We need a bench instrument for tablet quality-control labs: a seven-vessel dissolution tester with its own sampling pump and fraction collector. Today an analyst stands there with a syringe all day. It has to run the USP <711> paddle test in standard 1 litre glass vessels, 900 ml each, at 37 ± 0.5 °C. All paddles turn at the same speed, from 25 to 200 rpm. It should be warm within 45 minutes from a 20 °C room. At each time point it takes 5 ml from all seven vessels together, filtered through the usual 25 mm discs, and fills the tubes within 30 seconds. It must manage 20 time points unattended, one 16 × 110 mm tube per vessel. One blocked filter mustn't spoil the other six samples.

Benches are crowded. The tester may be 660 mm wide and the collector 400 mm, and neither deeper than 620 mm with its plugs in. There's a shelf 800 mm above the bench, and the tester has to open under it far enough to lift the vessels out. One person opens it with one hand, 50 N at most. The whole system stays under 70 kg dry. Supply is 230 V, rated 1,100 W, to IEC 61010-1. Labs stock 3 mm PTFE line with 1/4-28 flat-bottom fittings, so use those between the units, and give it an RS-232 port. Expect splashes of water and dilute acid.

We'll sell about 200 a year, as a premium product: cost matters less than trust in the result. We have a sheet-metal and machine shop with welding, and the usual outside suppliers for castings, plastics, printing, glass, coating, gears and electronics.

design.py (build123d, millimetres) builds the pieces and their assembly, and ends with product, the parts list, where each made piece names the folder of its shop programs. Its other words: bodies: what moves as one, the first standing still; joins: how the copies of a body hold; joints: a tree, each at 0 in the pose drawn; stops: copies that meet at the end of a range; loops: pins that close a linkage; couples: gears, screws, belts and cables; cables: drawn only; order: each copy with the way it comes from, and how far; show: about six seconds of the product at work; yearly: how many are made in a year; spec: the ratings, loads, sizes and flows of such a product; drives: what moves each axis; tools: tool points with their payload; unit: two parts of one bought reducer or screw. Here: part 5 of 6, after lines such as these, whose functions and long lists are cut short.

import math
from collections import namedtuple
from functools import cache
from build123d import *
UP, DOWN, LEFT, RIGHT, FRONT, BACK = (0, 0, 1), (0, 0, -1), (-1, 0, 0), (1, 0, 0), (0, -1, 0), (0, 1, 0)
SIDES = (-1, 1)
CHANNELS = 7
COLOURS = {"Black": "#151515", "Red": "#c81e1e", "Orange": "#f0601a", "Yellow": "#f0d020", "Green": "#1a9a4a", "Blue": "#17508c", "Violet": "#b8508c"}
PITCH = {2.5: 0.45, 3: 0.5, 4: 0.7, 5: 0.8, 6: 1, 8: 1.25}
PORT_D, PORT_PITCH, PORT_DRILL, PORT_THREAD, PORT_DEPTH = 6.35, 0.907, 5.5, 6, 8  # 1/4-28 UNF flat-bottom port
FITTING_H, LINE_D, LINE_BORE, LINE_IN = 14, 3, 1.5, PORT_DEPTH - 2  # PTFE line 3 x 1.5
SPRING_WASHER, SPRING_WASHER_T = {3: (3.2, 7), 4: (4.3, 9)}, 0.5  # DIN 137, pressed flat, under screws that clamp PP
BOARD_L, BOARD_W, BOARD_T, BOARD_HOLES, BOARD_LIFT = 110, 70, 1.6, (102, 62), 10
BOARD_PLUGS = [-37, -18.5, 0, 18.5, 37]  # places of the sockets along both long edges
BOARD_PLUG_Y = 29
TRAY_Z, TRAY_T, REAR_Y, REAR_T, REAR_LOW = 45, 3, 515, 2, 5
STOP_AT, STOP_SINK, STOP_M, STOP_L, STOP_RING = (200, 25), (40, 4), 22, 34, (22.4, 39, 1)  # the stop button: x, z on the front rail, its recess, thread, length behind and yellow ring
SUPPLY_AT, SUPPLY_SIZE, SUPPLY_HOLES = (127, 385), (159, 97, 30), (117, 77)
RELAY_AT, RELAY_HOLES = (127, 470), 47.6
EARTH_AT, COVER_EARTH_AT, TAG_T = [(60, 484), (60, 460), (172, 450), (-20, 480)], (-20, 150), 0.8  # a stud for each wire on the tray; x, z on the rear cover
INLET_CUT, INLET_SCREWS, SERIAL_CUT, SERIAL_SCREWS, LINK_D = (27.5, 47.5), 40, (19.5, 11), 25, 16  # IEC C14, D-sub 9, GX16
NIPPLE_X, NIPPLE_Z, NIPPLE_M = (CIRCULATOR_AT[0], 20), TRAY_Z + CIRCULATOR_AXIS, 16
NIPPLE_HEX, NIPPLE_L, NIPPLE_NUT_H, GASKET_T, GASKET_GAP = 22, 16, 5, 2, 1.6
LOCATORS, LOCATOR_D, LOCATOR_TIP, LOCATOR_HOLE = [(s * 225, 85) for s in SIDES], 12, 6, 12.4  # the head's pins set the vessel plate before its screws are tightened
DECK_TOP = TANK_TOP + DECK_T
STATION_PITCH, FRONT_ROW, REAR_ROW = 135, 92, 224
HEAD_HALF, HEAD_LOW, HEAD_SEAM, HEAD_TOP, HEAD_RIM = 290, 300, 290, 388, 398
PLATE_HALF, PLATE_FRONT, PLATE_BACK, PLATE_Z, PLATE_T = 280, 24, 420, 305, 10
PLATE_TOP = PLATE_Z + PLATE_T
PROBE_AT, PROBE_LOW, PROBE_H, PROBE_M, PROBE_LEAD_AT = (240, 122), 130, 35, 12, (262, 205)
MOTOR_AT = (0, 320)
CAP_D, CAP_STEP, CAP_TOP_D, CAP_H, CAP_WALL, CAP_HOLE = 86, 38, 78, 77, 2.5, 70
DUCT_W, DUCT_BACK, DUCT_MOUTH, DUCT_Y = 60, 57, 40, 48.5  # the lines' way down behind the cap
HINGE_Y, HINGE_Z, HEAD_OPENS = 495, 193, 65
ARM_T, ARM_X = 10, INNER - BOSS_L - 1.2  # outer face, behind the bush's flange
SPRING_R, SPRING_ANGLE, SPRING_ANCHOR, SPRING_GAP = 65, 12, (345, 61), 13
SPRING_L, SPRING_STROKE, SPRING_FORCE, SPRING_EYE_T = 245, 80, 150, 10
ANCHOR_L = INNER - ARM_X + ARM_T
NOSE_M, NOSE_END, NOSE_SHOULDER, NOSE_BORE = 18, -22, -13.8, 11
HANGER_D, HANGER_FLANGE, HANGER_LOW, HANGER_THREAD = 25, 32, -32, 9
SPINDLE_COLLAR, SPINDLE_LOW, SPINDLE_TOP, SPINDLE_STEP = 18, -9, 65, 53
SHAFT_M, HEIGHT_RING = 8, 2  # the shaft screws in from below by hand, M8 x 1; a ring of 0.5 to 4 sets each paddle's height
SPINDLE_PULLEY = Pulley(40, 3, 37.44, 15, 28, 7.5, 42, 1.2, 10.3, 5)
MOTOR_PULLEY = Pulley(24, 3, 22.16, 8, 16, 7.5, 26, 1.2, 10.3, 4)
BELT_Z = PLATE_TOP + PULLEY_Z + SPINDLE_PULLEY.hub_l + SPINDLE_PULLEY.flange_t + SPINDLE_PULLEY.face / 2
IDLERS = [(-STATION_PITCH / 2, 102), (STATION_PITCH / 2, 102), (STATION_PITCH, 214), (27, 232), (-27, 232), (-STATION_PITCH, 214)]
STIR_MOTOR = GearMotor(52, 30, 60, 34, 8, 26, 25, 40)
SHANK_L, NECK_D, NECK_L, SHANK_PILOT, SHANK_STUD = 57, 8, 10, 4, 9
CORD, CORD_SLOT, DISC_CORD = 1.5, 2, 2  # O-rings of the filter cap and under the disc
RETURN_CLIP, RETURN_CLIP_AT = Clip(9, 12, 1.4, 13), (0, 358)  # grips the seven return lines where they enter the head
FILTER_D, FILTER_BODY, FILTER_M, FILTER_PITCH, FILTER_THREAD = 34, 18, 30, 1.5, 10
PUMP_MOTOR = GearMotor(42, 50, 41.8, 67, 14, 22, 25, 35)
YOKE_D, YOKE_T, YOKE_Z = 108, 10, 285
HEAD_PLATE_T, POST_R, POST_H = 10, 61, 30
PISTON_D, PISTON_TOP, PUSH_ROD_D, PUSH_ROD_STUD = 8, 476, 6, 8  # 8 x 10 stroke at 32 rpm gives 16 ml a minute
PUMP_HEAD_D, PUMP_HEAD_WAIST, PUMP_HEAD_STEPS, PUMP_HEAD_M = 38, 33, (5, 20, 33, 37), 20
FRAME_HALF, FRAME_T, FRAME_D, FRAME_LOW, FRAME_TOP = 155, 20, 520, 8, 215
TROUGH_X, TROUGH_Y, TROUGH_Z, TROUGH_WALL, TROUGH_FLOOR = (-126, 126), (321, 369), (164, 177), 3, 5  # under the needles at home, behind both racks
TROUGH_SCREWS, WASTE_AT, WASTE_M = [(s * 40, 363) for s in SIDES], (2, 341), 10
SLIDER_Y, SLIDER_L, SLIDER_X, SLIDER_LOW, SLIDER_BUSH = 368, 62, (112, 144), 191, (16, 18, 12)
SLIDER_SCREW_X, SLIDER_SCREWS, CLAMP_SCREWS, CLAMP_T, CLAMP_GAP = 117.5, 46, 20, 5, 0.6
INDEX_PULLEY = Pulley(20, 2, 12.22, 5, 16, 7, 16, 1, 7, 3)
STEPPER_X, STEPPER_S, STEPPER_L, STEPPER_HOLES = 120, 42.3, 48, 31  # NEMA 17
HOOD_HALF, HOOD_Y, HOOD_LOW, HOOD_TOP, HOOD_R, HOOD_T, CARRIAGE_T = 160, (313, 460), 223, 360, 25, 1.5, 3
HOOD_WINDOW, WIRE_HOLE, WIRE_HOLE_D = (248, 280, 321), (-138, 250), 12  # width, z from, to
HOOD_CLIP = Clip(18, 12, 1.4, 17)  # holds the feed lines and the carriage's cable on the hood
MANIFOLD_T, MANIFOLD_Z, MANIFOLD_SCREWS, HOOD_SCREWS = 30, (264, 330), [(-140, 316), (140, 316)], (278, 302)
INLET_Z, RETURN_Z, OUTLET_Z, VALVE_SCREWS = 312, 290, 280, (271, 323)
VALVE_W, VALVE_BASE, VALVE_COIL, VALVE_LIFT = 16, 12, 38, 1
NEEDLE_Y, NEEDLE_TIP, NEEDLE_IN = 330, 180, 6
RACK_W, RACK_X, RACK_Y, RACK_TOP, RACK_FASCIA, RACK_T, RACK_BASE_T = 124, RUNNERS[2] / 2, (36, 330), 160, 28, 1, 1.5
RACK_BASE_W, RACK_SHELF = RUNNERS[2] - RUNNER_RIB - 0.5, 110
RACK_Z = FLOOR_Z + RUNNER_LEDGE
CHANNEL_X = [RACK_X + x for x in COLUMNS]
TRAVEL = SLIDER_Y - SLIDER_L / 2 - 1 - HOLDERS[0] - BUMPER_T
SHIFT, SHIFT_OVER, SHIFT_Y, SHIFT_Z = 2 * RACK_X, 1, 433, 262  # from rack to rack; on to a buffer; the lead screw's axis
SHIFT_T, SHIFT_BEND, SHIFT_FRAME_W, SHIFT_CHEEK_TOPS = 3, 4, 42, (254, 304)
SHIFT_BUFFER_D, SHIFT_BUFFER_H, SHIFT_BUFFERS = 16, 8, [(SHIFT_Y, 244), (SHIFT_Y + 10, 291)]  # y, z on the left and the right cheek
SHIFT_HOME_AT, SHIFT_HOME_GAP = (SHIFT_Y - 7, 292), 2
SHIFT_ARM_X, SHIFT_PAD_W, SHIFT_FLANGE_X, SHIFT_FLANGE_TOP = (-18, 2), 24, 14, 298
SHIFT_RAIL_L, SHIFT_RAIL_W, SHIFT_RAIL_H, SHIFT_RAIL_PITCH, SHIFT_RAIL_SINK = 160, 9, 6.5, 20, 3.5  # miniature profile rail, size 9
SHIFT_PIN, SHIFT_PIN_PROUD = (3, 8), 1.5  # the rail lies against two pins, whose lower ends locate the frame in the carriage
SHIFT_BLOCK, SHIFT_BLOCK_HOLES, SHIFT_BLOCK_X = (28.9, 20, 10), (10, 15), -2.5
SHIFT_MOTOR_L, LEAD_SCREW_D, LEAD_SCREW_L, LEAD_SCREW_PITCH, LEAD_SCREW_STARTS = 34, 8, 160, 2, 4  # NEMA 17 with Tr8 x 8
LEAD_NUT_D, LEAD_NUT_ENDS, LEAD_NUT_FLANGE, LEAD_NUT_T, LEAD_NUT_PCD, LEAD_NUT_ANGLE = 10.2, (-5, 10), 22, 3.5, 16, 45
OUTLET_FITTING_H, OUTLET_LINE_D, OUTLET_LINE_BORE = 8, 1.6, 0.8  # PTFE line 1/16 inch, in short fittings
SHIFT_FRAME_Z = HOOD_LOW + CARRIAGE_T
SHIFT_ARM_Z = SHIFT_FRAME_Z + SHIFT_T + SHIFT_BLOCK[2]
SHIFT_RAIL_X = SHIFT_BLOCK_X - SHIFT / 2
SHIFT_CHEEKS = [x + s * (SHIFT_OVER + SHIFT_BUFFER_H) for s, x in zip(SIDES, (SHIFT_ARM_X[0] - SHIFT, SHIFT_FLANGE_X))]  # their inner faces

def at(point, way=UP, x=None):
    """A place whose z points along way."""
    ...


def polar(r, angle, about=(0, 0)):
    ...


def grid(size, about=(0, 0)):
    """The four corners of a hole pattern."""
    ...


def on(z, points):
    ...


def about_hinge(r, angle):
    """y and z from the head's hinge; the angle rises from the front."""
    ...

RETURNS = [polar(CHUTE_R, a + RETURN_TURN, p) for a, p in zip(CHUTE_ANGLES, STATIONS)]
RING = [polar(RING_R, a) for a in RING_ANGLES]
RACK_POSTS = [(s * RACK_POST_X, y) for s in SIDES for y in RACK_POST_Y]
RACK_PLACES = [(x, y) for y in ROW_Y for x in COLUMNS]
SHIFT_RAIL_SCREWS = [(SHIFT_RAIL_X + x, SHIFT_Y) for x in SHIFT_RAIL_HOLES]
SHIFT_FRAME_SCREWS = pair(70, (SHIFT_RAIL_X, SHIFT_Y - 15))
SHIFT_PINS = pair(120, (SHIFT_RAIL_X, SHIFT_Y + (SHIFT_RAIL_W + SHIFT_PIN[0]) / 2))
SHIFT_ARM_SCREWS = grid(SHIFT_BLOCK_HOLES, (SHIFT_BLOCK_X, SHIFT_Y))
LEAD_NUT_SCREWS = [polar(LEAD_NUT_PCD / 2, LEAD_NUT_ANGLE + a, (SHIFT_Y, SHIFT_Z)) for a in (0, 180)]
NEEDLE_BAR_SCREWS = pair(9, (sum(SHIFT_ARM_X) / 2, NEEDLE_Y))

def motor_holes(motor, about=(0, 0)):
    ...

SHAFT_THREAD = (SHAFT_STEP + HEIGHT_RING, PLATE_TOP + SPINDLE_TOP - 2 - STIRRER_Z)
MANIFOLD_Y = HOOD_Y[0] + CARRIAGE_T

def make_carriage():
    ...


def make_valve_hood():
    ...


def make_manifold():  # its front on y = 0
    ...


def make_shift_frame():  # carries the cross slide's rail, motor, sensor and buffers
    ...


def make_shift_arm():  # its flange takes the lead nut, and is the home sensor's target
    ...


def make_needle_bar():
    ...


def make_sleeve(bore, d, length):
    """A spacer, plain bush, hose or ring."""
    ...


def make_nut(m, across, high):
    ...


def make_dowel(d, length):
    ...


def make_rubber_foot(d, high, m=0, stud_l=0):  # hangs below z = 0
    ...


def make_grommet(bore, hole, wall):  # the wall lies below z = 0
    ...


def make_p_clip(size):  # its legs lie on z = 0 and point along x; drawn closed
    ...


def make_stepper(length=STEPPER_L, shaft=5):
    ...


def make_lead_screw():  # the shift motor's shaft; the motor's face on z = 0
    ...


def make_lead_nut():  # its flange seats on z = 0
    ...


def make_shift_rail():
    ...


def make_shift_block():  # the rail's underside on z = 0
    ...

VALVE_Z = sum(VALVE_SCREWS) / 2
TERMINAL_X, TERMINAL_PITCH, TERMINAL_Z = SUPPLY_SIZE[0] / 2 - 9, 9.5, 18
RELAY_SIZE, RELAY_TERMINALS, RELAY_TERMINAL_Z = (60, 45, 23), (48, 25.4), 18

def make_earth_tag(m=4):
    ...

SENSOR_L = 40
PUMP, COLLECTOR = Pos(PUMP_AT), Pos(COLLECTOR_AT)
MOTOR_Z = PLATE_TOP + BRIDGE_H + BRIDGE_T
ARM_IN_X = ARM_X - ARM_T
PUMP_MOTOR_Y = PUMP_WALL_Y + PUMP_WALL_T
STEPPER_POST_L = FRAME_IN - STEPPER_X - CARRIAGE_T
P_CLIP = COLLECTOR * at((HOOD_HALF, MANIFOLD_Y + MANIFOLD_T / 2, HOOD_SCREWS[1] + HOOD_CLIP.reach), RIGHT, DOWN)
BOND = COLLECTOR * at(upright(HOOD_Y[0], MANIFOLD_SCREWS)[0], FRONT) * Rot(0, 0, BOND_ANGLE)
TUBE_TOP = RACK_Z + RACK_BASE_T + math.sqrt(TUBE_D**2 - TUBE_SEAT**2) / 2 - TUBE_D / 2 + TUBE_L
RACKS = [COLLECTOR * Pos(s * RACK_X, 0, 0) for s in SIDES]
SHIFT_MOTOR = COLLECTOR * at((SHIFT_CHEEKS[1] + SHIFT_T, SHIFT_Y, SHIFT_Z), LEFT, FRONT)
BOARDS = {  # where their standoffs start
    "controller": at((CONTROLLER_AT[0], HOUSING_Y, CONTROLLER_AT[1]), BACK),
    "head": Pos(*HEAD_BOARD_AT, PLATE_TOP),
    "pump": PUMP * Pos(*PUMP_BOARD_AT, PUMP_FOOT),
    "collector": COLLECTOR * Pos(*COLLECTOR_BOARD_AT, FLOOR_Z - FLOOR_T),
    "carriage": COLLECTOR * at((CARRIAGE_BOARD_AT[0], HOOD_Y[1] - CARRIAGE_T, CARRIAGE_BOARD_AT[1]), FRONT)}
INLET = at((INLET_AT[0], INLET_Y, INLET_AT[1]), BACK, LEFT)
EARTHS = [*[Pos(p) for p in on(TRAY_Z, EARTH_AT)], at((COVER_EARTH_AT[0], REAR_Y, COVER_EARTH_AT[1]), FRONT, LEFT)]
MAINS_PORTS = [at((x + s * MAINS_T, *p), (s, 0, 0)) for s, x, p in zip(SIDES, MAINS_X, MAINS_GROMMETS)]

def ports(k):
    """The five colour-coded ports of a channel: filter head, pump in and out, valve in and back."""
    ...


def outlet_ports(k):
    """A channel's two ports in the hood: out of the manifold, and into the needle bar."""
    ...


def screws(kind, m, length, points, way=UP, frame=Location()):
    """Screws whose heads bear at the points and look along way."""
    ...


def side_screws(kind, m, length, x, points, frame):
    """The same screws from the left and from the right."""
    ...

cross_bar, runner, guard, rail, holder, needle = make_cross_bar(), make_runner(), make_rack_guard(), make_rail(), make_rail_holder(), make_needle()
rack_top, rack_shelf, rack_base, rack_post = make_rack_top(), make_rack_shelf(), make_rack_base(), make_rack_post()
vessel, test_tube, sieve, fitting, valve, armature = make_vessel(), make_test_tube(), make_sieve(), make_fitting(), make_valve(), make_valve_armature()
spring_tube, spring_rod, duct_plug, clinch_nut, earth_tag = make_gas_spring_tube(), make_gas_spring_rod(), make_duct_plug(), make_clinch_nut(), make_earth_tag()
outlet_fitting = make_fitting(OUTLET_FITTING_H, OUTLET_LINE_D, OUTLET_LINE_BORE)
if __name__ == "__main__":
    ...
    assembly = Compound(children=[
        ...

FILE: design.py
        # collector: valve bar
        COLLECTOR * make_carriage(),  # Carriage-1
        *screws("ISO7380", 5, 12, on(HOOD_LOW + CARRIAGE_T, grid((2 * SLIDER_SCREW_X, SLIDER_SCREWS), (0, SLIDER_Y))), UP, COLLECTOR),  # Carriage screw
        COLLECTOR * at((WIRE_HOLE[0], HOOD_Y[0], WIRE_HOLE[1]), FRONT) * make_grommet(9, WIRE_HOLE_D, CARRIAGE_T),  # Carriage grommet-1
        COLLECTOR * Pos(0, MANIFOLD_Y, 0) * make_manifold(),  # Manifold-1
        BOND * make_earth_tag(5),  # Bonding tag-1
        *screws("ISO7380", 5, 16, [(x, HOOD_Y[0] - t, z) for (x, z), t in zip(MANIFOLD_SCREWS, (TAG_T, 0))], FRONT, COLLECTOR),  # Manifold screw
        *[COLLECTOR * Pos(x, MANIFOLD_Y + MANIFOLD_T, 0) * valve for x in CHANNEL_X],  # Valve
        *[COLLECTOR * Pos(x, MANIFOLD_Y + MANIFOLD_T, 0) * armature for x in CHANNEL_X],  # Valve armature
        *screws("ISO4762", 3, 20, [(x, MANIFOLD_Y + MANIFOLD_T + VALVE_BASE, z) for x in CHANNEL_X for z in VALVE_SCREWS], BACK, COLLECTOR),  # Valve screw
        *[COLLECTOR * Pos(x, NEEDLE_Y, NEEDLE_TIP) * needle for x in CHANNEL_X],  # Needle
        COLLECTOR * make_valve_hood(),  # Valve hood-1
        *side_screws("ISO7380", 4, 12, HOOD_HALF, [(MANIFOLD_Y + MANIFOLD_T / 2, z) for z in HOOD_SCREWS], COLLECTOR)[:3],  # Hood screw
        *screws("ISO7380", 4, 12, [(HOOD_CLIP.reach, 0, 2 * HOOD_CLIP.t)], UP, P_CLIP),  # Hood screw
        P_CLIP * make_p_clip(HOOD_CLIP),  # Line clip-1
        # collector: cross slide
        COLLECTOR * make_shift_frame(),  # Shift frame-1
        *[COLLECTOR * at(p, DOWN) * clinch_nut for p in on(HOOD_LOW, SHIFT_FRAME_SCREWS)],  # Clinch nut
        *screws("ISO7380", 4, 10, on(SHIFT_FRAME_Z + SHIFT_T, SHIFT_FRAME_SCREWS), UP, COLLECTOR),  # Shift frame screw
        *[COLLECTOR * at(p, DOWN) * make_dowel(*SHIFT_PIN) for p in on(SHIFT_FRAME_Z + SHIFT_T + SHIFT_PIN_PROUD, SHIFT_PINS)],  # Shift pin
        COLLECTOR * Pos(SHIFT_RAIL_X, SHIFT_Y, SHIFT_FRAME_Z + SHIFT_T) * make_shift_rail(),  # Shift rail-1
        COLLECTOR * Pos(SHIFT_BLOCK_X, SHIFT_Y, SHIFT_FRAME_Z + SHIFT_T) * make_shift_block(),  # Shift block-1
        *screws("ISO4762", 3, 8, on(SHIFT_FRAME_Z + SHIFT_T + SHIFT_RAIL_H - SHIFT_RAIL_SINK, SHIFT_RAIL_SCREWS), UP, COLLECTOR),  # Shift rail screw
        *[COLLECTOR * at((x, *p), (s, 0, 0)) * make_rubber_foot(SHIFT_BUFFER_D, SHIFT_BUFFER_H) for s, x, p in zip(SIDES, SHIFT_CHEEKS, SHIFT_BUFFERS)],  # Shift buffer
        SHIFT_MOTOR * make_stepper(SHIFT_MOTOR_L, LEAD_SCREW_D),  # Shift motor-1
        SHIFT_MOTOR * make_lead_screw(),  # Lead screw-1
        *screws("ISO7380", 3, 6, on(SHIFT_T, grid((STEPPER_HOLES, STEPPER_HOLES))), UP, SHIFT_MOTOR),  # Stepper screw
        COLLECTOR * at((SHIFT_FLANGE_X, SHIFT_Y, SHIFT_Z), LEFT) * Rot(0, 0, LEAD_NUT_ANGLE) * make_lead_nut(),  # Lead nut-1
        *screws("ISO4762", 3, 6, [(SHIFT_FLANGE_X + LEAD_NUT_T, *p) for p in LEAD_NUT_SCREWS], RIGHT, COLLECTOR),  # Nut flange screw
        COLLECTOR * make_shift_arm(),  # Shift arm-1
        *screws("ISO7380", 3, 6, on(SHIFT_ARM_Z + SHIFT_T, SHIFT_ARM_SCREWS), UP, COLLECTOR),  # Shift arm screw
        COLLECTOR * make_needle_bar(),  # Needle bar-1
        *[COLLECTOR * Pos(p) * make_sleeve(*SPRING_WASHER[3], SPRING_WASHER_T) for p in on(SHIFT_ARM_Z + SHIFT_T, NEEDLE_BAR_SCREWS)],  # Bar spring washer
        *screws("ISO4762", 3, 12, on(SHIFT_ARM_Z + SHIFT_T + SPRING_WASHER_T, NEEDLE_BAR_SCREWS), UP, COLLECTOR),  # Needle bar screw
        *[outlet_ports(k)[end] * outlet_fitting for end in (0, 1) for k in range(CHANNELS)],  # Outlet fitting
        *[COLLECTOR * at((SHIFT_CHEEKS[1] + x, *SHIFT_HOME_AT), way) * make_nut(8, 13, 4) for x, way in ((0, LEFT), (SHIFT_T, RIGHT))],  # Sensor nut
        # racks
        *[rack * Pos(0, 0, RACK_Z) * rack_base for rack in RACKS],  # Rack base

        *[rack * Pos(0, 0, RACK_TOP) * rack_top for rack in RACKS],  # Rack top
        *[rack * Pos(0, 0, RACK_SHELF) * rack_shelf for rack in RACKS],  # Rack shelf
        *[rack * Pos(p) * rack_post for rack in RACKS for p in on(RACK_Z + RACK_BASE_T, RACK_POSTS)],  # Rack post
        *[one for rack in RACKS for z, way in ((RACK_Z, DOWN), (RACK_TOP, UP)) for one in screws("ISO7380", 4, 8, on(z, RACK_POSTS), way, rack)],  # Rack screw
        *[RACKS[1] * Pos(p) * test_tube for p in on(TUBE_TOP, RACK_PLACES)],  # Test tube
        # fittings, one colour a channel
        *[place * fitting for place in ports(0)],  # Black fitting
        *[place * fitting for place in ports(1)],  # Red fitting
        *[place * fitting for place in ports(2)],  # Orange fitting
        *[place * fitting for place in ports(3)],  # Yellow fitting
        *[place * fitting for place in ports(4)],  # Green fitting
        *[place * fitting for place in ports(5)],  # Blue fitting
        *[place * fitting for place in ports(6)],  # Violet fitting
    ])


# ================================================================ product
BLUE, NAVY, WHITE, BLACK = "#1683b8 paint", "#16223c paint", "#f2f0e8 plastic", "black plastic"
SHEET, PLATE, STAINLESS, WETTED, ACETAL = "aluminium 5052-H32", "aluminium 6061-T6", "stainless steel 304", "stainless steel 316", "acetal (POM)"
SEVEN = range(1, CHANNELS + 1)
IDLER_NUMBERS = range(1, len(IDLERS) + 1)
HANDS = ((1, -1, "left"), (2, 1, "right"))


def thread(male, d, start, end, pitch=None):
    return {"male": male, "d": d, "pitch": pitch or PITCH[d], "from": list(start), "to": list(end)}


def upright_threads(male, d, z0, z1, points=((0, 0),), pitch=None):
    return [thread(male, d, (x, y, z0), (x, y, z1), pitch) for x, y in points]


def made(name, material, finish, threads=()):
    return {name: {"folder": name.lower().replace(" ", "_"), "material": material, "finish": finish, **({"threads": threads} if threads else {})}}


def bought(name, sold_as, material, finish, grams, threads=(), **more):
    return {name: {"bought": sold_as, "material": material, "finish": finish, "grams": grams, **({"threads": threads} if threads else {}), **more}}


def standard(sold_as, *names):
    kinds = {"ISO": {"material": "stainless steel A2", "finish": "stainless steel"}, "ORI": {"material": "rubber FKM", "finish": "black rubber"}}
    return {name: {"bought": sold_as, **kinds.get(sold_as[:3], {})} for name in names}


def pulley_threads(pulley):
    z = pulley.hub_l / 2
    return [thread(False, pulley.screw, (x * pulley.bore / 2, y * pulley.bore / 2, z), (x * pulley.hub / 2, y * pulley.hub / 2, z)) for x, y in ((1, 0), (0, 1))]


def copies(name, first, last=None):
    """Copies 1 to first, or first to last."""
    return [f"{name}-{k}" for k in (range(first, last + 1) if last else range(1, first + 1))]


def each(number, *names):
    return [copy for name in names for copy in copies(name, number)]


def joined(how, names, others):
    """Each of names with its one of others, or all with one."""
    return [[a, b, how] for a, b in zip(names, [others] * len(names) if isinstance(others, str) else others)]


def put(names, way=UP, travel=100):
    return {"put": [names] if isinstance(names, str) else names, "from": list(way), "travel": travel}


def lead_in(names, *moves):
    return {"put": [names] if isinstance(names, str) else names, "path": [list(move) for move in moves]}


def first(names):
    return {"put": [names] if isinstance(names, str) else names}


def group(name, *steps):
    return {"group": name, "steps": list(steps)}


def board_steps(board, number, way):
    return [put(board, way, 30), put(copies("Board screw", 4 * number - 3, 4 * number), way, 30)]


def spindle_bearing(k):
    return [f"Spindle bearing {ring}-{k}" for ring in ("outer", "inner")]


def earth_steps(numbers, way):
    return [put([f"{name}-{k}" for k in numbers], Vector(way) * s, 20) for name, s in (("Earth stud", -1), ("Earth tag", 1), ("Toothed washer", 1), ("Earth nut", 1))]


def link_steps(*numbers):
    return [put([f"Link socket-{k}" for k in numbers], FRONT, 30), put([f"Link nut-{k}" for k in numbers], BACK, 30)]


def fittings(*numbers):
    return [f"{colour} fitting-{k}" for colour in COLOURS for k in numbers]


def hinge(name, on_body, moves, point, axis, **more):
    return {"name": name, "type": "hinge", "on": on_body, "moves": moves, "at": list(point), "axis": list(axis), **more}


def slide(name, on_body, moves, point, axis, span, **more):
    return {"name": name, "type": "slide", "on": on_body, "moves": moves, "at": list(point), "axis": list(axis), "range": list(span), **more}


def valves(lift):
    return {f"valve {k}": lift for k in SEVEN}


def spot(place, x=0.0, y=0.0, z=0.0):
    """A point of a placed unit."""
    return (place * Pos(x, y, z)).position


def cable(d, finish, *stops):
    """A stop is body, point and way; without a way the cable runs on toward the next."""
    points = [Vector(stop[1]) for stop in stops]
    onward = [(b - p).normalized() + (p - a).normalized() for a, p, b in zip(points, points[1:], points[2:])]
    ways = [Vector(stop[2] if len(stop) > 2 else way).normalized() for stop, way in zip(stops, [UP, *onward, DOWN])]
    return {"d": d, "finish": finish, "through": [[stop[0], [round(v, 2) for v in p], [round(v, 3) for v in w]] for stop, p, w in zip(stops, points, ways)]}


def via(body, *points, frame=Location()):
    return [(body, spot(frame, *p)) for p in points]


def socket(unit, edge, k, leaves=True):
    """A cable's end in one of a board's sockets."""
    face = BOARDS[unit]
    normal = spot(face, z=1) - spot(face)
    return unit if unit in ("head", "carriage") else "frame", spot(face, BOARD_PLUGS[k], edge * BOARD_PLUG_Y, BOARD_LIFT + BOARD_T + 6), normal if leaves else -normal


def terminal(k, way=UP):
    return "frame", (SUPPLY_AT[0] + TERMINAL_X, SUPPLY_AT[1] + k * TERMINAL_PITCH, TRAY_Z + TERMINAL_Z), way


def relay_terminal(k, way=DOWN):
    return "frame", (*grid(RELAY_TERMINALS, RELAY_AT)[k], TRAY_Z + RELAY_TERMINAL_Z), way


def inlet_tab(x, y):
    return "frame", spot(INLET, x, y, -32), FRONT


def earth(k, leaves=1):
    return "frame", spot(EARTHS[k], 16, 0, 2), (spot(EARTHS[k], 1) - spot(EARTHS[k])) * leaves


def through(place, aside=0.0):
    """A cable's way out through a grommet."""
    return [("frame", spot(place, aside, 0, z), spot(place, z=1) - spot(place)) for z in (-5, 4)]


def in_wrap(wrap, k):
    """The way of one line inside a spiral wrap or a clip."""
    u, v = polar(LINE_D * (k > 0), 60 * k)
    return [(body, Plane(Vector(p), z_dir=way).from_local_coords((u, v, 0)), way) for body, p, way in wrap]


def slack_loop(aside, in_clip):
    """Hangs beside the right frame and rises to the clip on the hood; it is as long with the carriage at the last row as at home."""
    x, rear = FRAME_HALF + 50 + aside, HOOD_Y[1]
    loop = [("frame", (x, FRAME_D + 10, 140), DOWN), ("frame", (x, rear - 35, 20), FRONT), ("frame", (x, rear - TRAVEL / 2, 110), UP), ("carriage", (x - 10, rear, 265), UP)]
    return [*[(body, spot(COLLECTOR, *p), way) for body, p, way in loop], *[("carriage", spot(P_CLIP, in_clip, y, HOOD_CLIP.d / 2 + HOOD_CLIP.t), FRONT) for y in (45, -15)]]


DUCT_AT = MOTOR_AT[1] + DUCT_Y
PUMP_MOTOR_END = PUMP_MOTOR_Y + PUMP_MOTOR.gear + PUMP_MOTOR.can + PUMP_MOTOR.encoder
VALVE_LOOM = (CHANNEL_X[-1] + 15, MANIFOLD_Y + MANIFOLD_T + 35, VALVE_Z + 25)  # where the valves' leads part
HEATER_LOOM = spot(MAINS_PORTS[0], z=-15)  # where the cores of the heater's cable part
SUCTION_WRAP = [("head", (15, 425, 418), (0.6, 1, -0.1)), ("head", (130, 490, 385), (1, 0.6, -0.5)), ("frame", (400, 620, 90), (1, 0.1, -0.8)), ("frame", (560, 600, 8), (1, -0.3, 0)),
                ("frame", spot(PUMP, -100, 150, 150), (0, -0.3, 1)), ("frame", spot(PUMP, -92, 125, 520), (0.1, -0.1, 1)), ("frame", spot(PUMP, -25, 90, 620), (1, -0.3, -0.4))]
FEED_WRAP = [("frame", spot(PUMP, 20, 75, 615), (1, 0, 0.8)), ("frame", spot(PUMP, 95, 50, 540), (0.1, -0.3, -1)), *slack_loop(0, 2.5),
             ("carriage", spot(COLLECTOR, 150, 262, 325), (-1, -0.6, 0.2)), ("carriage", spot(COLLECTOR, 85, 245, 330), (-1, 0.6, -0.3))]
RETURN_WRAP = [("carriage", spot(COLLECTOR, 25, 245, 288), (-1, -0.3, 0)), ("carriage", spot(COLLECTOR, -120, 225, 268), (-1, -0.1, -0.4)),
               ("frame", spot(COLLECTOR, -265, 225 - TRAVEL / 2, 110), (-0.3, 0, -1)), ("frame", spot(COLLECTOR, -295, 185, 8), BACK),
               ("frame", spot(COLLECTOR, -290, 360, 8), BACK), ("frame", (390, 480, 8), (-0.2, 1, 0)), ("frame", (300, 640, 110), (-0.7, 0.2, 1)), ("head", (90, 500, 365), (-1, -0.6, 0.6)),
               ("head", (0, 425, 400), (-0.3, -1, 0.1))]
RETURN_GRIP = [("head", (RETURN_CLIP_AT[0], RETURN_CLIP_AT[1] - s * (RETURN_CLIP.w / 2 + 1), PLATE_TOP + RETURN_CLIP.t + RETURN_CLIP.d / 2), FRONT) for s in SIDES]


def sample_lines(k):
    """Filter head to pump, pump to valve, and valve back to the vessel."""
    filter_top, inlet, outlet, feed, back = [spot(place, z=FITTING_H) for place in ports(k)[:5]]
    x, (rx, ry) = (k - 3) * 4, RETURNS[k]
    high, lane = 505 + 6 * (k % 3), (FRONT_ROW + REAR_ROW) / 2 + 4 * (abs(k - 3) - 1)
    between_rows, level = (math.copysign(45, rx), max(rx, -138)), BELT_Z - 21  # clear of the chutes, and under the belt
    return [
        cable(LINE_D, WHITE, ("head", filter_top, UP), ("head", (0.55 * filter_top.X, (filter_top.Y + DUCT_AT) / 2, high), (-filter_top.X, DUCT_AT - filter_top.Y, 0)),
              ("head", (x, DUCT_AT - 1, HEAD_TOP + CAP_H + 5), DOWN), ("head", (x, DUCT_AT - 1, HEAD_TOP + DUCT_MOUTH + 2), DOWN), ("head", (x, DUCT_AT + 13, HEAD_TOP + DUCT_MOUTH - 12), BACK),
              *in_wrap(SUCTION_WRAP, k), ("frame", inlet, DOWN)),
        cable(LINE_D, WHITE, ("frame", outlet, UP), *in_wrap(FEED_WRAP, k), ("carriage", feed, BACK)),
        cable(LINE_D, WHITE, ("carriage", back, FRONT), *in_wrap(RETURN_WRAP, k), ("head", (x, DUCT_AT + 16, HEAD_TOP + 16), FRONT), ("head", (x, DUCT_AT, HEAD_TOP), DOWN),
              ("head", (x / 2, DUCT_AT + 20, 345), DOWN), *in_wrap(RETURN_GRIP, k), ("head", (x, REAR_ROW - 14, level), FRONT), *via("head", *[(u, lane, level) for u in between_rows if abs(rx) > 60]),
              ("head", (rx, ry, PLATE_TOP + FITTING_H + 1), DOWN), ("head", (rx, ry, DECK_TOP - 15), DOWN))]


def outlet_line(k):
    """Manifold to needle bar, in a loop under the valves that opens out as the bar goes to the left rack."""
    start, end = [spot(place, z=OUTLET_FITTING_H) for place in outlet_ports(k)]
    loop = [("carriage", 340, 246, BACK), ("carriage", 391, 270, BACK), ("carriage", 409, 252, DOWN), ("needle bar", 391, 234, FRONT)]
    return cable(OUTLET_LINE_D, WHITE, ("carriage", start, DOWN), *[(body, spot(COLLECTOR, CHANNEL_X[k], y, z), way) for body, y, z, way in loop], ("needle bar", end, FRONT))


def into_hood(aside):
    """A lead's way in through the carriage's grommet, and up onto the manifold, clear of the cross slide."""
    x, low = WIRE_HOLE[0] + aside, WIRE_HOLE[1]
    stops = [*[((x, HOOD_Y[0] + y, low), BACK) for y in (-6, 20)], *[((x, 366, z), UP) for z in (285, 320)], *[((u, NEEDLE_Y - aside, MANIFOLD_Z[1] + z), RIGHT) for u, z in ((-80, 12), (0, 3))]]
    return [("carriage", spot(COLLECTOR, *p), way) for p, way in stops]


def motor_lead(angle):
    """From the top of the stirrer motor down between it and its cap, in the cap's groove."""
    outward = [("head", (*polar(r, angle, MOTOR_AT), MOTOR_Z + 70), (*polar(1, angle), 0)) for r in (18, 21)]
    return [*outward, *[("head", (*polar(r, angle, MOTOR_AT), MOTOR_Z + z), DOWN) for r, z in ((36, 55), (33.3, 32), (30.5, 12), (30.5, -4))]]


def arm_lead(r, angle):
    return ARM_IN_X - 4, *(a + b for a, b in zip((HINGE_Y, HINGE_Z), about_hinge(r, angle)))


pieces = {
    # tester
    **made("Tray", SHEET, BLUE), **made("Side member", SHEET, BLUE), **made("Front rail", PLATE, BLUE), **made("Bulkhead", SHEET, BLUE), **made("Rear rail", PLATE, BLUE),
    **made("Boss", PLATE, BLUE), **made("Pivot boss", PLATE, BLUE), **made("Spring anchor", PLATE, BLUE, upright_threads(False, 8, ANCHOR_L, ANCHOR_L - 15)), **made("Rear cover", SHEET, BLUE), **made("Mains cover", SHEET, "aluminium"),
    **made("Inlet panel", SHEET, BLUE), **made("Vessel plate", SHEET, NAVY),
    **made("Tank floor", "acrylic", "clear"), **made("Tank front", "acrylic", "clear"), **made("Tank back", "acrylic", "clear"), **made("Tank end", "acrylic", "clear"),
    **made("Tank lug", "acrylic", "clear"), **made("Vessel collar", "ABS", BLACK), **made("Locating pin", "stainless steel 303", "stainless steel", upright_threads(True, 6, 2, PLATE_T)),
    **made("Hinge arm", PLATE, "aluminium", [thread(False, 8, *[(s * ARM_T / 2, *about_hinge(SPRING_R, SPRING_ANGLE)) for s in SIDES])]),
    **made("Spring stud", "stainless steel 303", "stainless steel", upright_threads(True, 8, -2, -ARM_T)),
    **made("Spindle housing", PLATE, "aluminium", upright_threads(True, NOSE_M, NOSE_SHOULDER - 2, NOSE_END, pitch=1)),
    **made("Lid hanger", "PP", WHITE, upright_threads(False, NOSE_M, NOSE_SHOULDER, NOSE_SHOULDER - HANGER_THREAD, pitch=1)),
    **made("Spindle", "stainless steel 303", "stainless steel", upright_threads(False, SHAFT_M, SPINDLE_STEP, SPINDLE_TOP, pitch=1)),
    **made("Height ring", "stainless steel 303", "stainless steel"), **made("Drive plate", PLATE, "black paint", upright_threads(False, 8, 0, -PLATE_T, IDLERS) + upright_threads(False, 6, 0, -PLATE_T, LOCATORS)),
    **made("Stirrer shaft", WETTED, "stainless steel", upright_threads(False, 6, SHANK_PILOT, SHANK_PILOT + SHANK_STUD + 2) + upright_threads(True, SHAFT_M, *SHAFT_THREAD, pitch=1)),
    **made("Paddle shank", WETTED, "stainless steel", upright_threads(True, 6, SHANK_L + NECK_L + SHANK_PILOT + 2, SHANK_L + NECK_L + SHANK_PILOT + SHANK_STUD)),
    **made("Paddle blade", WETTED, "stainless steel"), **made("Vessel lid", "acrylic", "clear"), **made("Tablet chute", WETTED, "stainless steel"), **made("Chute plug", "PP", "#1683b8 plastic"),
    **made("Idler post", PLATE, "aluminium", upright_threads(True, 8, -2, -PLATE_T)), **made("Motor bridge", SHEET, "aluminium"),
    **made("Head cover", "ABS", BLUE), **made("Cover lug", "ABS", "grey plastic"), **made("Recess plate", "ABS", BLUE), **made("Grip", SHEET, NAVY), **made("Motor cap", "PA12", BLUE),
    **made("Filter base", "PTFE", WHITE, upright_threads(True, FILTER_M, FILTER_BODY + CORD_SLOT, FILTER_BODY + FILTER_THREAD, pitch=FILTER_PITCH)),
    **made("Filter cap", "PP", WHITE, upright_threads(False, FILTER_M, CORD_SLOT, FILTER_THREAD - 2.5, pitch=FILTER_PITCH)),
    **made("Controller board", "FR4", "#1c6a3c plastic"), **made("Drive board", "FR4", "#1c6a3c plastic"),
    # pump
    **made("Pump chassis", SHEET, BLUE), **made("Pump wall", PLATE, "aluminium"), **made("Pump front", SHEET, "#1c1418 paint"), **made("Pump hood", SHEET, BLUE), **made("Pump side", SHEET, BLUE),
    **made("Pump deck", STAINLESS, "stainless steel"), **made("Eccentric", "stainless steel 303", "stainless steel"), **made("Connecting rod", PLATE, "aluminium"),
    **made("Guide rod", "stainless steel 303", "stainless steel"), **made("Yoke", PLATE, "aluminium", upright_threads(False, 5, 0, YOKE_T, RING)),
    **made("Push rod", "stainless steel 303", "stainless steel", upright_threads(True, 5, -2, -PUSH_ROD_STUD)),
    **made("Ball coupling", "stainless steel 303", "chrome"),
    **made("Piston", WETTED, "stainless steel"), **made("Column", PLATE, "aluminium"), **made("Drip tray", "PP", WHITE),
    **made("Seal plate", WETTED, "stainless steel"), **made("Head plate", PLATE, "aluminium", upright_threads(False, PUMP_HEAD_M, 0, HEAD_PLATE_T, RING, 1)),
    **made("Pump head", "PTFE", WHITE, upright_threads(True, PUMP_HEAD_M, -2, -HEAD_PLATE_T, pitch=1)), **made("Bore plug", "PTFE", WHITE),
    # collector
    **made("Left frame", PLATE, BLUE), **made("Right frame", PLATE, BLUE), **made("Cross bar", PLATE, "aluminium"), **made("Collector floor", SHEET, BLUE), **made("Runner", ACETAL, BLACK),
    **made("Splash wall", SHEET, BLUE), **made("Collector lid", SHEET, BLUE), **made("Rack guard", STAINLESS, "stainless steel"), **made("Key duct", "aluminium 6063-T6", BLUE),
    **made("Rail", PLATE, "black anodised aluminium"), **made("Rail holder", PLATE, "aluminium"), **made("Slider", PLATE, "aluminium"), **made("Slide shoe", ACETAL, BLACK), **made("Belt clamp", PLATE, "aluminium"),
    **made("Stepper bracket", SHEET, "aluminium"), **made("Carriage", SHEET, BLUE), **made("Valve hood", SHEET, BLUE), **made("Manifold", "PP", WHITE), **made("Needle", WETTED, "stainless steel"),
    **made("Waste trough", "PP", WHITE, upright_threads(False, WASTE_M, TROUGH_Z[0], TROUGH_Z[0] + TROUGH_FLOOR, [WASTE_AT], 1)),
    **made("Rack base", STAINLESS, "stainless steel"), **made("Rack shelf", STAINLESS, "stainless steel"), **made("Rack top", STAINLESS, "stainless steel"), **made("Rack post", STAINLESS, "stainless steel"),
    **made("Shift frame", STAINLESS, "stainless steel"), **made("Shift arm", STAINLESS, "stainless steel"), **made("Needle bar", "PP", WHITE),
    # screws and pins
    # Set screws, shoulder screws, spring studs, locating pins, idler posts, push rods and the screws of motors, bridge, column and the cross slide's metal parts go in with medium thread locker.
    **standard("ISO7380 M3x6", "Supply screw", "Serial screw", "Board screw", "Stepper screw", "Shift arm screw"), **standard("ISO7380 M3x10", "Inlet screw"), **standard("ISO7380 M4x6", "Pump case screw"),
    **standard("ISO7380 M4x8", "Rear screw", "Tray screw", "Mains cover screw", "Floor screw", "Bracket screw", "Rack screw"), **standard("ISO7380 M4x10", "Stirrer motor screw", "Grip screw", "Trough screw", "Shift frame screw"),
    **standard("ISO7380 M4x12", "Lid screw", "Clamp screw", "Hood screw"), **standard("ISO7380 M4x16", "Housing screw"), **standard("ISO7380 M4x35", "Duct screw"),
    **standard("ISO7380 M5x10", "Idler screw"), **standard("ISO7380 M5x12", "Wall screw", "Column screw", "Carriage screw", "Return clip screw"), **standard("ISO7380 M5x16", "Manifold screw"),
    **standard("ISO4762 M3x6", "Nut flange screw"), **standard("ISO4762 M3x8", "Shift rail screw"),
    **standard("ISO4762 M3x12", "Filter peg", "Needle bar screw"), **standard("ISO4762 M3x20", "Valve screw"), **standard("ISO4762 M5x12", "Bridge screw"), **standard("ISO4762 M5x20", "Head plate screw", "Index idler screw"), **standard("ISO4762 M6x20", "Arm screw"),
    **standard("ISO10642 M4x12", "Deck screw"), **standard("ISO10642 M4x14", "Pump motor screw"), **standard("ISO10642 M4x25", "Runner screw"), **standard("ISO10642 M5x20", "Holder screw"),
    **standard("ISO10642 M5x30", "Frame screw"), **standard("ISO4026 M3x4", "Index set screw"), **standard("ISO4026 M4x4", "Motor set screw", "Rail set screw"), **standard("ISO4026 M5x6", "Spindle set screw"),
    **standard("ISO4026 M5x12", "Eccentric set screw"), **standard("TAPPING 4.2x22", "Cover screw"), **standard("TAPPING 2.9x13", "Cap screw"), **standard("ISO2338 6x20", "Wrist pin"),
    **standard("ISO2338 3x8", "Key pin", "Shift pin"), **standard("ISO2338 4x16", "Column pin"), **standard("DIN137 M3", "Bar spring washer"), **standard("DIN137 M4", "Trough spring washer"),
    **standard("ISO4032 M3", "Socket nut", "Standoff nut"), **standard("ISO4032 M4", "Earth nut"), **standard("ISO4035 M8x1", "Sensor nut"), **standard("FOOT 18x8", "Stick-on foot"), **standard("FOOT 16x8", "Shift buffer"),
    **standard("CLINCH M4", "Clinch nut"), **standard("STANDOFF M3x10", "Clinch standoff"), **standard("STUD M4x12", "Earth stud"),
    **standard("STUD M5x20", "Tank stud"), **standard("ISO7040 M5", "Tank nut"), **standard("DIN6799 7", "Spring clip"),
    **standard("ORING 21x2", "Disc O-ring"), **standard("ORING 27x1.5", "Filter O-ring"),
    **standard("BEARING 6902", "Spindle bearing outer", "Spindle bearing inner"), **standard("BEARING 6805", "Crank bearing outer", "Crank bearing inner"),
    **bought("Cross pin", "slotted spring pin ISO 8752 2.5 x 16, heavy duty", "stainless spring steel", "stainless steel", 0.37, flexible=True),
    **bought("Toothed washer", "serrated lock washer DIN 6798 A, 4.3 x 8 x 0.5", "stainless steel A2", "stainless steel", 0.14),  # drawn flat
    **bought("Hinge pin", "shoulder screw 10 x 12, M8, ISO 7379", "alloy steel 12.9", "blackened steel", 21, upright_threads(True, 8, -2, -13)),
    **bought("Large washer", "large washer ISO7093 M5, 15 x 1", "stainless steel A2", "stainless steel", 1.2),
    **bought("Thumb screw", "knurled thumb screw M5 x 16, with collar, head 20 x 11.5", "stainless steel", "stainless steel", 17, upright_threads(True, 5, 0, -16)),
    **bought("Standoff", "male-female hexagon standoff M3 x 10 + 6, 5.5 across flats", "brass", "brass", 2.2, upright_threads(True, 3, 0, -6) + upright_threads(False, 3, BOARD_LIFT, BOARD_LIFT - 6)),
    **bought("Guard post", "male-female hexagon standoff M4 x 30 + 6, 7 across flats", "stainless steel", "stainless steel", 10, upright_threads(True, 4, 0, -6)),
    **bought("Stepper post", "male-female hexagon standoff M4 x 12 + 6, 7 across flats", "stainless steel", "stainless steel", 3.8, upright_threads(True, 4, 0, -6) + upright_threads(False, 4, STEPPER_POST_L, STEPPER_POST_L - 6)),
    **bought("Cover post", "male-female hexagon standoff M4 x 70 + 6, 7 across flats", "aluminium", "aluminium", 8, upright_threads(True, 4, 0, -6)),
    **bought("Line clip", "nylon P-clip 18", "PA66", WHITE, 1.8), **bought("Return clip", "cushioned steel P-clip 9, for M5", "steel", "zinc steel", 6),  # band and lining drawn as one
    **bought("Bulkhead nut", "back nut M16x1.5, hexagon 22, 5 thick", "PP", WHITE, 1, upright_threads(False, NIPPLE_M, 0, NIPPLE_NUT_H, pitch=1.5)),
    **bought("Probe nut", "thin panel nut M12x1, hexagon 14, 2 thick", "brass", "brass", 1, upright_threads(False, PROBE_M, 0, 2, pitch=1)),
    **bought("Lamp nut", "thin panel nut M12x0.75, hexagon 14, 2 thick", "brass", "nickel", 1, upright_threads(False, 12, 0, 2, pitch=0.75)),
    **bought("Link nut", "thin panel nut M16x1, hexagon 18, 2 thick", "brass", "nickel", 1.4, upright_threads(False, LINK_D, 0, 2, pitch=1)),
    **bought("Idler spacer", "round spacer M5 x 2.5, bore 5.3, outside 8", "aluminium", "aluminium", 0.2),
    **bought("Duct spacer", "round spacer M4 x 23, bore 4.2, outside 6", "stainless steel", "stainless steel", 2.6),
    **bought("Bearing circlip", "bore circlip DIN 472 28 x 1.2, groove 29.4 x 1.3", "spring steel", "blackened steel", 2, flexible=True),
    **bought("Crank circlip", "shaft circlip DIN 471 25 x 1.2, groove 23.9 x 1.3", "spring steel", "blackened steel", 2, flexible=True),
    **bought("Preload washer", "wave spring washer for a bearing, 27.6 x 23 x 0.3, 40 N", "spring steel", "bright steel", 0.43, flexible=True),
    **bought("Filter circlip", "shaft circlip DIN 471 18 x 1.2, groove 17 x 1.3", "stainless spring steel", "stainless steel", 1.1, flexible=True),
    # bushes, seals and rubber: sold oversize for their seats, and drawn at the seats' size
    **bought("Hinge bush", "flanged plain bush 10 x 12 x 10, flange 18, plastic", "filled pa6 with solid lubricant", "dark grey plastic", 0.7),
    **bought("Slider bush", "flanged plain bush 16 x 18 x 12, flange 24, plastic", "filled pa6 with solid lubricant", "dark grey plastic", 1.2),
    **bought("Guide bush", "sintered bronze bush 12 x 16 x 20", "sintered bronze", "bronze", 12), **bought("Wrist bush", "sintered bronze bush 6 x 10 x 10", "sintered bronze", "bronze", 3.4),
    **bought("Slinger", "V-ring seal VA 8, FKM", "rubber FKM", "black rubber", 0.6),
    **bought("Spindle seal", "rotary shaft seal 10 x 18 x 4, FKM", "rubber FKM", "black rubber", 1.5), **bought("Filter seal", "rotary shaft seal 6 x 16 x 5, FKM", "rubber FKM", "black rubber", 1),  # the filter is under suction: its lip faces the air
    **bought("Tank gasket", "flat gasket 16 x 22 x 2, EPDM", "rubber EPDM", "black rubber", 0.4), **bought("Piston seal", "rod seal 8 x 14 x 4, FKM", "rubber FKM", "black rubber", 0.6), **bought("Bumper", "rubber buffer ring 15.5 x 22 x 3", "rubber NBR", "black rubber", 0.7),
    **bought("Tester foot", "rubber foot with stud 30 x 15, M8 x 20, 40 kg", "rubber", "black rubber", 28, upright_threads(True, 8, 0, 20)),
    **bought("Head buffer", "rubber foot with stud 25 x 20, M6 x 18, 26 kg", "rubber", "black rubber", 19, upright_threads(True, 6, 0, 18)),
    **bought("Stop buffer", "rubber bush 10 x 24 x 12", "rubber NBR", "black rubber", 5), **bought("Blind grommet", "rubber grommet, blind, hole 10, panel 3", "rubber", "black rubber", 0.7),
    **bought("Probe grommet", "rubber grommet, hole 7, bore 4.2, panel 3", "rubber", "black rubber", 0.4), **bought("Lid grommet", "rubber grommet, hole 10, bore 7, panel 2", "rubber", "black rubber", 0.6),
    **bought("Duct grommet", "rubber grommet, hole 8, bore 5, panel 2", "rubber", "black rubber", 0.4), **bought("Mains grommet", "rubber grommet, hole 12, bore 8.2, panel 1.5", "rubber", "black rubber", 0.7),
    **bought("Carriage grommet", "rubber grommet, hole 12, bore 9, panel 3", "rubber", "black rubber", 0.7), **bought("Duct plug", "tube end plug for tube 45 x 25 x 2", "LDPE", "#1683b8 plastic", 6),
    # drives
    **bought("Gas spring tube", f"gas spring with eyes 8/18, stroke {SPRING_STROKE}, length {SPRING_L}, {SPRING_FORCE} N, damped", "mild steel S235", "black paint", 100),
    **bought("Gas spring rod", f"gas spring with eyes 8/18, stroke {SPRING_STROKE}, length {SPRING_L}, {SPRING_FORCE} N, damped", "steel C35", "chrome", 66),
    **bought("Stirrer motor", "planetary gear motor 52 mm with encoder, 24 V 45 W, 420 rpm, 0.8 N m", "steel", "black paint", 780, upright_threads(False, 4, 0, -8, motor_holes(STIR_MOTOR))),
    **bought("Stirrer motor shaft", "planetary gear motor 52 mm with encoder, 24 V 45 W, 420 rpm, 0.8 N m", "steel", "ground steel", 16),
    **bought("Pump motor", "planetary gear motor 42 mm with encoder, 24 V 45 W, 60 rpm, 5 N m", "steel", "zinc steel", 720, upright_threads(False, 4, 0, -8, motor_holes(PUMP_MOTOR))),
    **bought("Pump motor shaft", "planetary gear motor 42 mm with encoder, 24 V 45 W, 60 rpm, 5 N m", "steel", "ground steel", 14),
    **bought("Stepper", "NEMA stepper motor 17, 42 x 48, D shaft 5, 0.55 N m, 2 A", "laminated steel", "black paint", 366, upright_threads(False, 3, 0, -4.5, grid((STEPPER_HOLES, STEPPER_HOLES)))),
    **bought("Stepper shaft", "NEMA stepper motor 17, 42 x 48, D shaft 5, 0.55 N m, 2 A", "stainless steel 303", "ground steel", 5),
    **bought("Shift motor", "lead screw stepper motor 17 x 34, Tr8 x 8, 160 long, 0.26 N m, 1.3 A", "laminated steel", "black paint", 214, upright_threads(False, 3, 0, -4.5, grid((STEPPER_HOLES, STEPPER_HOLES)))),
    **bought("Lead screw", "lead screw stepper motor 17 x 34, Tr8 x 8, 160 long, 0.26 N m, 1.3 A", STAINLESS, "rolled steel", 54, upright_threads(True, LEAD_SCREW_D, 3, LEAD_SCREW_L, pitch=LEAD_SCREW_PITCH)),
    **bought("Lead nut", "lead screw stepper motor 17 x 34, Tr8 x 8, 160 long, 0.26 N m, 1.3 A", "brass", "brass", 14, upright_threads(False, LEAD_SCREW_D, *LEAD_NUT_ENDS, pitch=LEAD_SCREW_PITCH)),
    **bought("Shift rail", "profile rail and carriage miniature 9, standard, 160 long, 1.86 kN", "stainless steel 440C", "ground steel", 61),
    **bought("Shift block", "profile rail and carriage miniature 9, standard, 160 long, 1.86 kN", "stainless steel 440C", "ground steel", 16, upright_threads(False, 3, SHIFT_BLOCK[2], SHIFT_BLOCK[2] - 3.5, grid(SHIFT_BLOCK_HOLES))),
    **bought("Spindle pulley", "timing pulley HTD 3M, 40 teeth, 9 mm belt, bore 15", "aluminium 6061", "aluminium", 40, pulley_threads(SPINDLE_PULLEY)),
    **bought("Motor pulley", "timing pulley HTD 3M, 24 teeth, 9 mm belt, bore 8", "aluminium 6061", "aluminium", 14, pulley_threads(MOTOR_PULLEY)),
    **bought("Index pulley", "timing pulley GT2, 20 teeth, 6 mm belt, bore 5", "aluminium 6061", "aluminium", 6, pulley_threads(INDEX_PULLEY)),
    **bought("Index idler", "idler pulley GT2 on ball bearings, 20 teeth, bore 5", "aluminium 6061", "aluminium", 3), **bought("Index idler inner", "idler pulley GT2 on ball bearings, 20 teeth, bore 5", "stainless steel", "stainless steel", 2),
    **bought("Idler roller", "track roller, ball bearing 8 x 24 x 11", "steel", "bright steel", 19), **bought("Idler inner", "track roller, ball bearing 8 x 24 x 11", "steel", "bright steel", 7),
    **bought("Stirrer belt", "timing belt round-tooth 3 mm, 9 wide, endless, 1410 long, 470 teeth", "rubber", "black rubber", 32, flexible=True),
    **bought("Index belt", "timing belt round-tooth 2 mm, 6 wide, open, 940 long", "rubber", "black rubber", 7, flexible=True),  # its ends meet under the clamp; drawn closed
    # glass and fluid parts
    **bought("Vessel", "dissolution vessel 1 litre, USP 711, borosilicate", "glass", "clear", 495), **bought("Test tube", "test tube 16 x 110, 15 ml", "glass", "clear", 12),
    **bought("Suction sieve", "suction sieve 60 micron, 11 x 10", WETTED, "stainless steel", 2), **bought("Filter disc", "glass fibre filter disc 25 mm, 0.5 thick", "glass fibre felt", WHITE, 0.1),
    **bought("Support frit", "porous polyethylene frit 20 x 1.5, 70 micron", "HDPE", WHITE, 0.3),
    **bought("Check valve", "press-in check valve insert 3 x 5, spring-loaded ruby ball, opens at 0.07 bar", "PEEK", "#c8b48c plastic", 0.04),  # in each head the first opens inward and the second outward
    **bought("Relief valve", "press-in relief valve insert 3 x 5, spring-loaded ruby ball, opens at 1.5 bar", "PEEK", "#c8b48c plastic", 0.04),  # an open line takes 0.5 bar at most
    **{name: entry for colour, shade in COLOURS.items() for name, entry in bought(f"{colour} fitting", f"flangeless tube fitting 1/4-28 UNF for 3 mm line, {colour.lower()}", "PP", f"{shade} plastic", 0.8,
                                                                                  upright_threads(True, PORT_D, 1 - PORT_THREAD, FITTING_H - 6, pitch=PORT_PITCH)).items()},
    **bought("Return fitting", "flangeless tube fitting 1/4-28 UNF for 3 mm line, white", "PP", WHITE, 0.8, upright_threads(True, PORT_D, 1 - PORT_THREAD, FITTING_H - 6, pitch=PORT_PITCH)),
    **bought("Outlet fitting", "flangeless tube fitting 1/4-28 UNF for 1.6 mm line, short, white", "PP", WHITE, 0.7, upright_threads(True, PORT_D, 1 - PORT_THREAD, OUTLET_FITTING_H - 6, pitch=PORT_PITCH)),
    **bought("Valve", "3/2 way solenoid diaphragm valve 16 mm, 24 V 3.4 W, 3 bar, PEEK and FKM", "PEEK", BLACK, 50),
    **bought("Valve armature", "3/2 way solenoid diaphragm valve 16 mm, 24 V 3.4 W, 3 bar, PEEK and FKM", "stainless steel 430", "stainless steel", 8),
    **bought("Hose nipple", "bulkhead hose tail M16x1.5, hose 13 mm, straight", "PP", WHITE, 6, upright_threads(True, NIPPLE_M, 0, -NIPPLE_L, pitch=1.5)),
    **bought("Drain elbow", "bulkhead hose tail M16x1.5, hose 13 mm, elbow", "PP", WHITE, 10, upright_threads(True, NIPPLE_M, 0, -NIPPLE_L, pitch=1.5)),
    **bought("Waste tail", "hose tail M10x1, hose 8 mm, straight", "PP", WHITE, 1.2, upright_threads(True, WASTE_M, 0, -TROUGH_FLOOR, pitch=1)),
    **bought("Drain coupling", "panel quick coupling with shut-off, M16x1.5, hose 13 mm", "PP", WHITE, 9, upright_threads(True, NIPPLE_M, 0, -12, pitch=1.5)),
    **bought("Drain hose", "silicone hose 13 x 19, 215 long", "silicone", WHITE, 39),
    **bought("Suction hose", "silicone hose 13 x 19, 83 long", "silicone", WHITE, 15), **bought("Delivery hose", "silicone hose 13 x 19, 73 long", "silicone", WHITE, 13),
    **bought("Heater hose", "silicone hose 13 x 19, 43 long", "silicone", WHITE, 8), **bought("Hose clip", "worm drive hose clip 12 to 22, 9 wide", "stainless steel", "stainless steel", 12),
    **bought("Circulator", "magnetic drive circulation pump 24 V 15 W, 8 l/min", "PPS", BLACK, 480),
    **bought("Flow heater", "flow heater 230 V 1000 W with thermostat and manual-reset cut-out in an IP65 terminal box", "stainless steel", "stainless steel", 620),

    # electrics
    **bought("Power supply", "enclosed power supply 24 V 150 W, 6.5 A, 159 x 97 x 30", "aluminium", "aluminium", 480, upright_threads(False, 3, 0, 4.5, grid(SUPPLY_HOLES))),
    **bought("Heater relay", "solid state relay 10 A, 24 to 380 V AC, control 3 to 32 V DC, with finger cover", "PBT", BLACK, 95), **bought("Earth tag", "ring terminal M4, 1.5 mm2", "copper", "tin", 1),
    **bought("Bonding tag", "ring terminal M5, 1.5 mm2, black sleeve", "copper", BLACK, 1),
    **bought("Mains inlet", "IEC appliance inlet with switch and fuse, C14, 10 A, screwed", "PA66", BLACK, 28), **bought("Serial socket", "D-sub socket, 9 pins", "steel", "nickel", 7),
    **bought("Link socket", "GX aviation connector, 16 mm panel socket, 5 pins, 125 V, 5 A", "zinc alloy", "nickel", 12, upright_threads(True, LINK_D, 0, 11.5, pitch=1)),
    **bought("Link plug", "GX aviation plug GX16-5, 5 contacts, 7 mm cable", "zinc alloy", "nickel", 24, upright_threads(False, LINK_D, 4.5, 11.5, pitch=1)),
    **bought("Proximity sensor", "inductive proximity sensor M8 x 40, 24 V, factor 1, range 4 mm", "stainless steel", "nickel", 14, upright_threads(True, 8, 0, SENSOR_L - 4, pitch=1)),
    **bought("Pilot lamp", "panel indicator lamp 12 mm, LED, 24 V DC", "brass", "nickel", 8, upright_threads(True, 12, 0, -20, pitch=0.75)),
    **bought("Stop button", "emergency stop button M22x1, sealed, latching, turn to release, head 30, 2 break contacts", "PA66", "#c81e1e plastic", 30, upright_threads(True, STOP_M, 0, -20, pitch=1)),
    **bought("Stop ring", "yellow ring for emergency stop button, 22.4 x 39 x 1", "PA66", "#f0d020 plastic", 0.9),
    **bought("Stop nut", "panel nut M22x1, hexagon 27, 3 thick", "brass", "nickel", 6.4, upright_threads(False, STOP_M, 0, 3, pitch=1)),
    **bought("Stop grommet", "rubber grommet, hole 7, bore 4.2, panel 3", "rubber", "black rubber", 0.4),
    **bought("Probe holder", "Pt100 temperature sensor 4 x 260 with holder", "acetal", BLACK, 24, upright_threads(True, PROBE_M, 0, -8, pitch=1)),
    **bought("Temperature probe", "Pt100 temperature sensor 4 x 260 with holder", WETTED, "stainless steel", 18),
    **bought("Bath thermometer", "screw-in Pt100 temperature sensor 6 x 50, M16x1.5, class A, 4 wires", WETTED, "stainless steel", 65, upright_threads(True, NIPPLE_M, 0, -NIPPLE_L, pitch=1.5)),
    **bought("Level switch", "optical liquid level switch M16x1.5, 5 V", "PPSU", "#c8b48c plastic", 10, upright_threads(True, NIPPLE_M, 0, -NIPPLE_L, pitch=1.5)),
    **bought("Keypad", "membrane keypad, 26 keys", "PET", "#e4e2d8 plastic", 18), **bought("Function keys", "membrane keypad, 26 keys", "PET", "#2a8cc4 plastic", 0.7),
    **bought("Number keys", "membrane keypad, 26 keys", "PET", "#1c2c5c plastic", 1), **bought("Key strip", "membrane key strip, 3 keys", "PET", "#2c3440 plastic", 2),
    **bought("Display", "graphic LCD module 12864, 128 x 64 dots, 93 x 70, 5 V", "FR4", "#6e7448 plastic", 75),
}

bodies = {
    "frame": [],
    "head": ["Drive plate-1", "Head cover-1", "Recess plate-1", "Grip-1", "Keypad-1", "Function keys-1", "Number keys-1", "Display-1", "Motor cap-1", "Motor bridge-1", "Stirrer motor-1", "Stirrer belt-1",
             "Probe holder-1", "Temperature probe-1", "Probe nut-1", "Probe grommet-1", "Drive board-1", "Proximity sensor-1", "Return clip-1", "Return clip screw-1", *copies("Standoff", 4), *copies("Board screw", 5, 8),
             *each(2, "Hinge arm", "Hinge bush", "Head buffer", "Locating pin", "Spring stud", "Spring clip", "Blind grommet", "Grip screw", "Cap screw", "Sensor nut"),
             *each(4, "Arm screw", "Bridge screw", "Stirrer motor screw", "Cover lug", "Cover screw"), *each(len(IDLERS), "Idler post", "Idler inner", "Idler screw"),
             *each(CHANNELS, "Spindle housing", "Spindle seal", "Preload washer", "Bearing circlip", "Lid hanger", "Tablet chute", "Chute plug", "Return fitting",
                   "Filter base", "Filter circlip", "Filter seal", "Filter O-ring", "Disc O-ring", "Filter disc", "Support frit", "Filter cap"),
             *each(2 * CHANNELS, "Spindle bearing outer", "Filter peg", "Cover post"), *copies("Housing screw", 3 * CHANNELS), *fittings(1)],
    **{f"stirrer {k}": [*[f"{name}-{k}" for name in ("Stirrer shaft", "Spindle", "Spindle pulley", "Paddle shank", "Paddle blade", "Suction sieve", "Height ring")],
                        *[f"{name}-{n}" for name in ("Spindle bearing inner", "Spindle set screw") for n in (k, k + CHANNELS)]] for k in SEVEN},
    **{f"lid {k}": [f"Vessel lid-{k}"] for k in SEVEN},
    "stirrer motor": ["Stirrer motor shaft-1", "Motor pulley-1", *copies("Motor set screw", 2)],
    **{f"idler {k}": [f"Idler roller-{k}"] for k in IDLER_NUMBERS},
    **{f"{hand} spring {part}": [f"Gas spring {part}-{k}"] for k, _, hand in HANDS for part in ("tube", "rod")},
    "crank": ["Pump motor shaft-1", "Eccentric-1", "Eccentric set screw-1", "Crank bearing inner-1", "Crank circlip-1"],
    "connecting rod": ["Connecting rod-1", "Crank bearing outer-1", "Wrist bush-1"],
    "pistons": ["Guide rod-1", "Yoke-1", "Wrist pin-1", "Key pin-1", *each(CHANNELS, "Push rod", "Ball coupling", "Piston", "Slinger"), *copies("Cross pin", 2 * CHANNELS)],
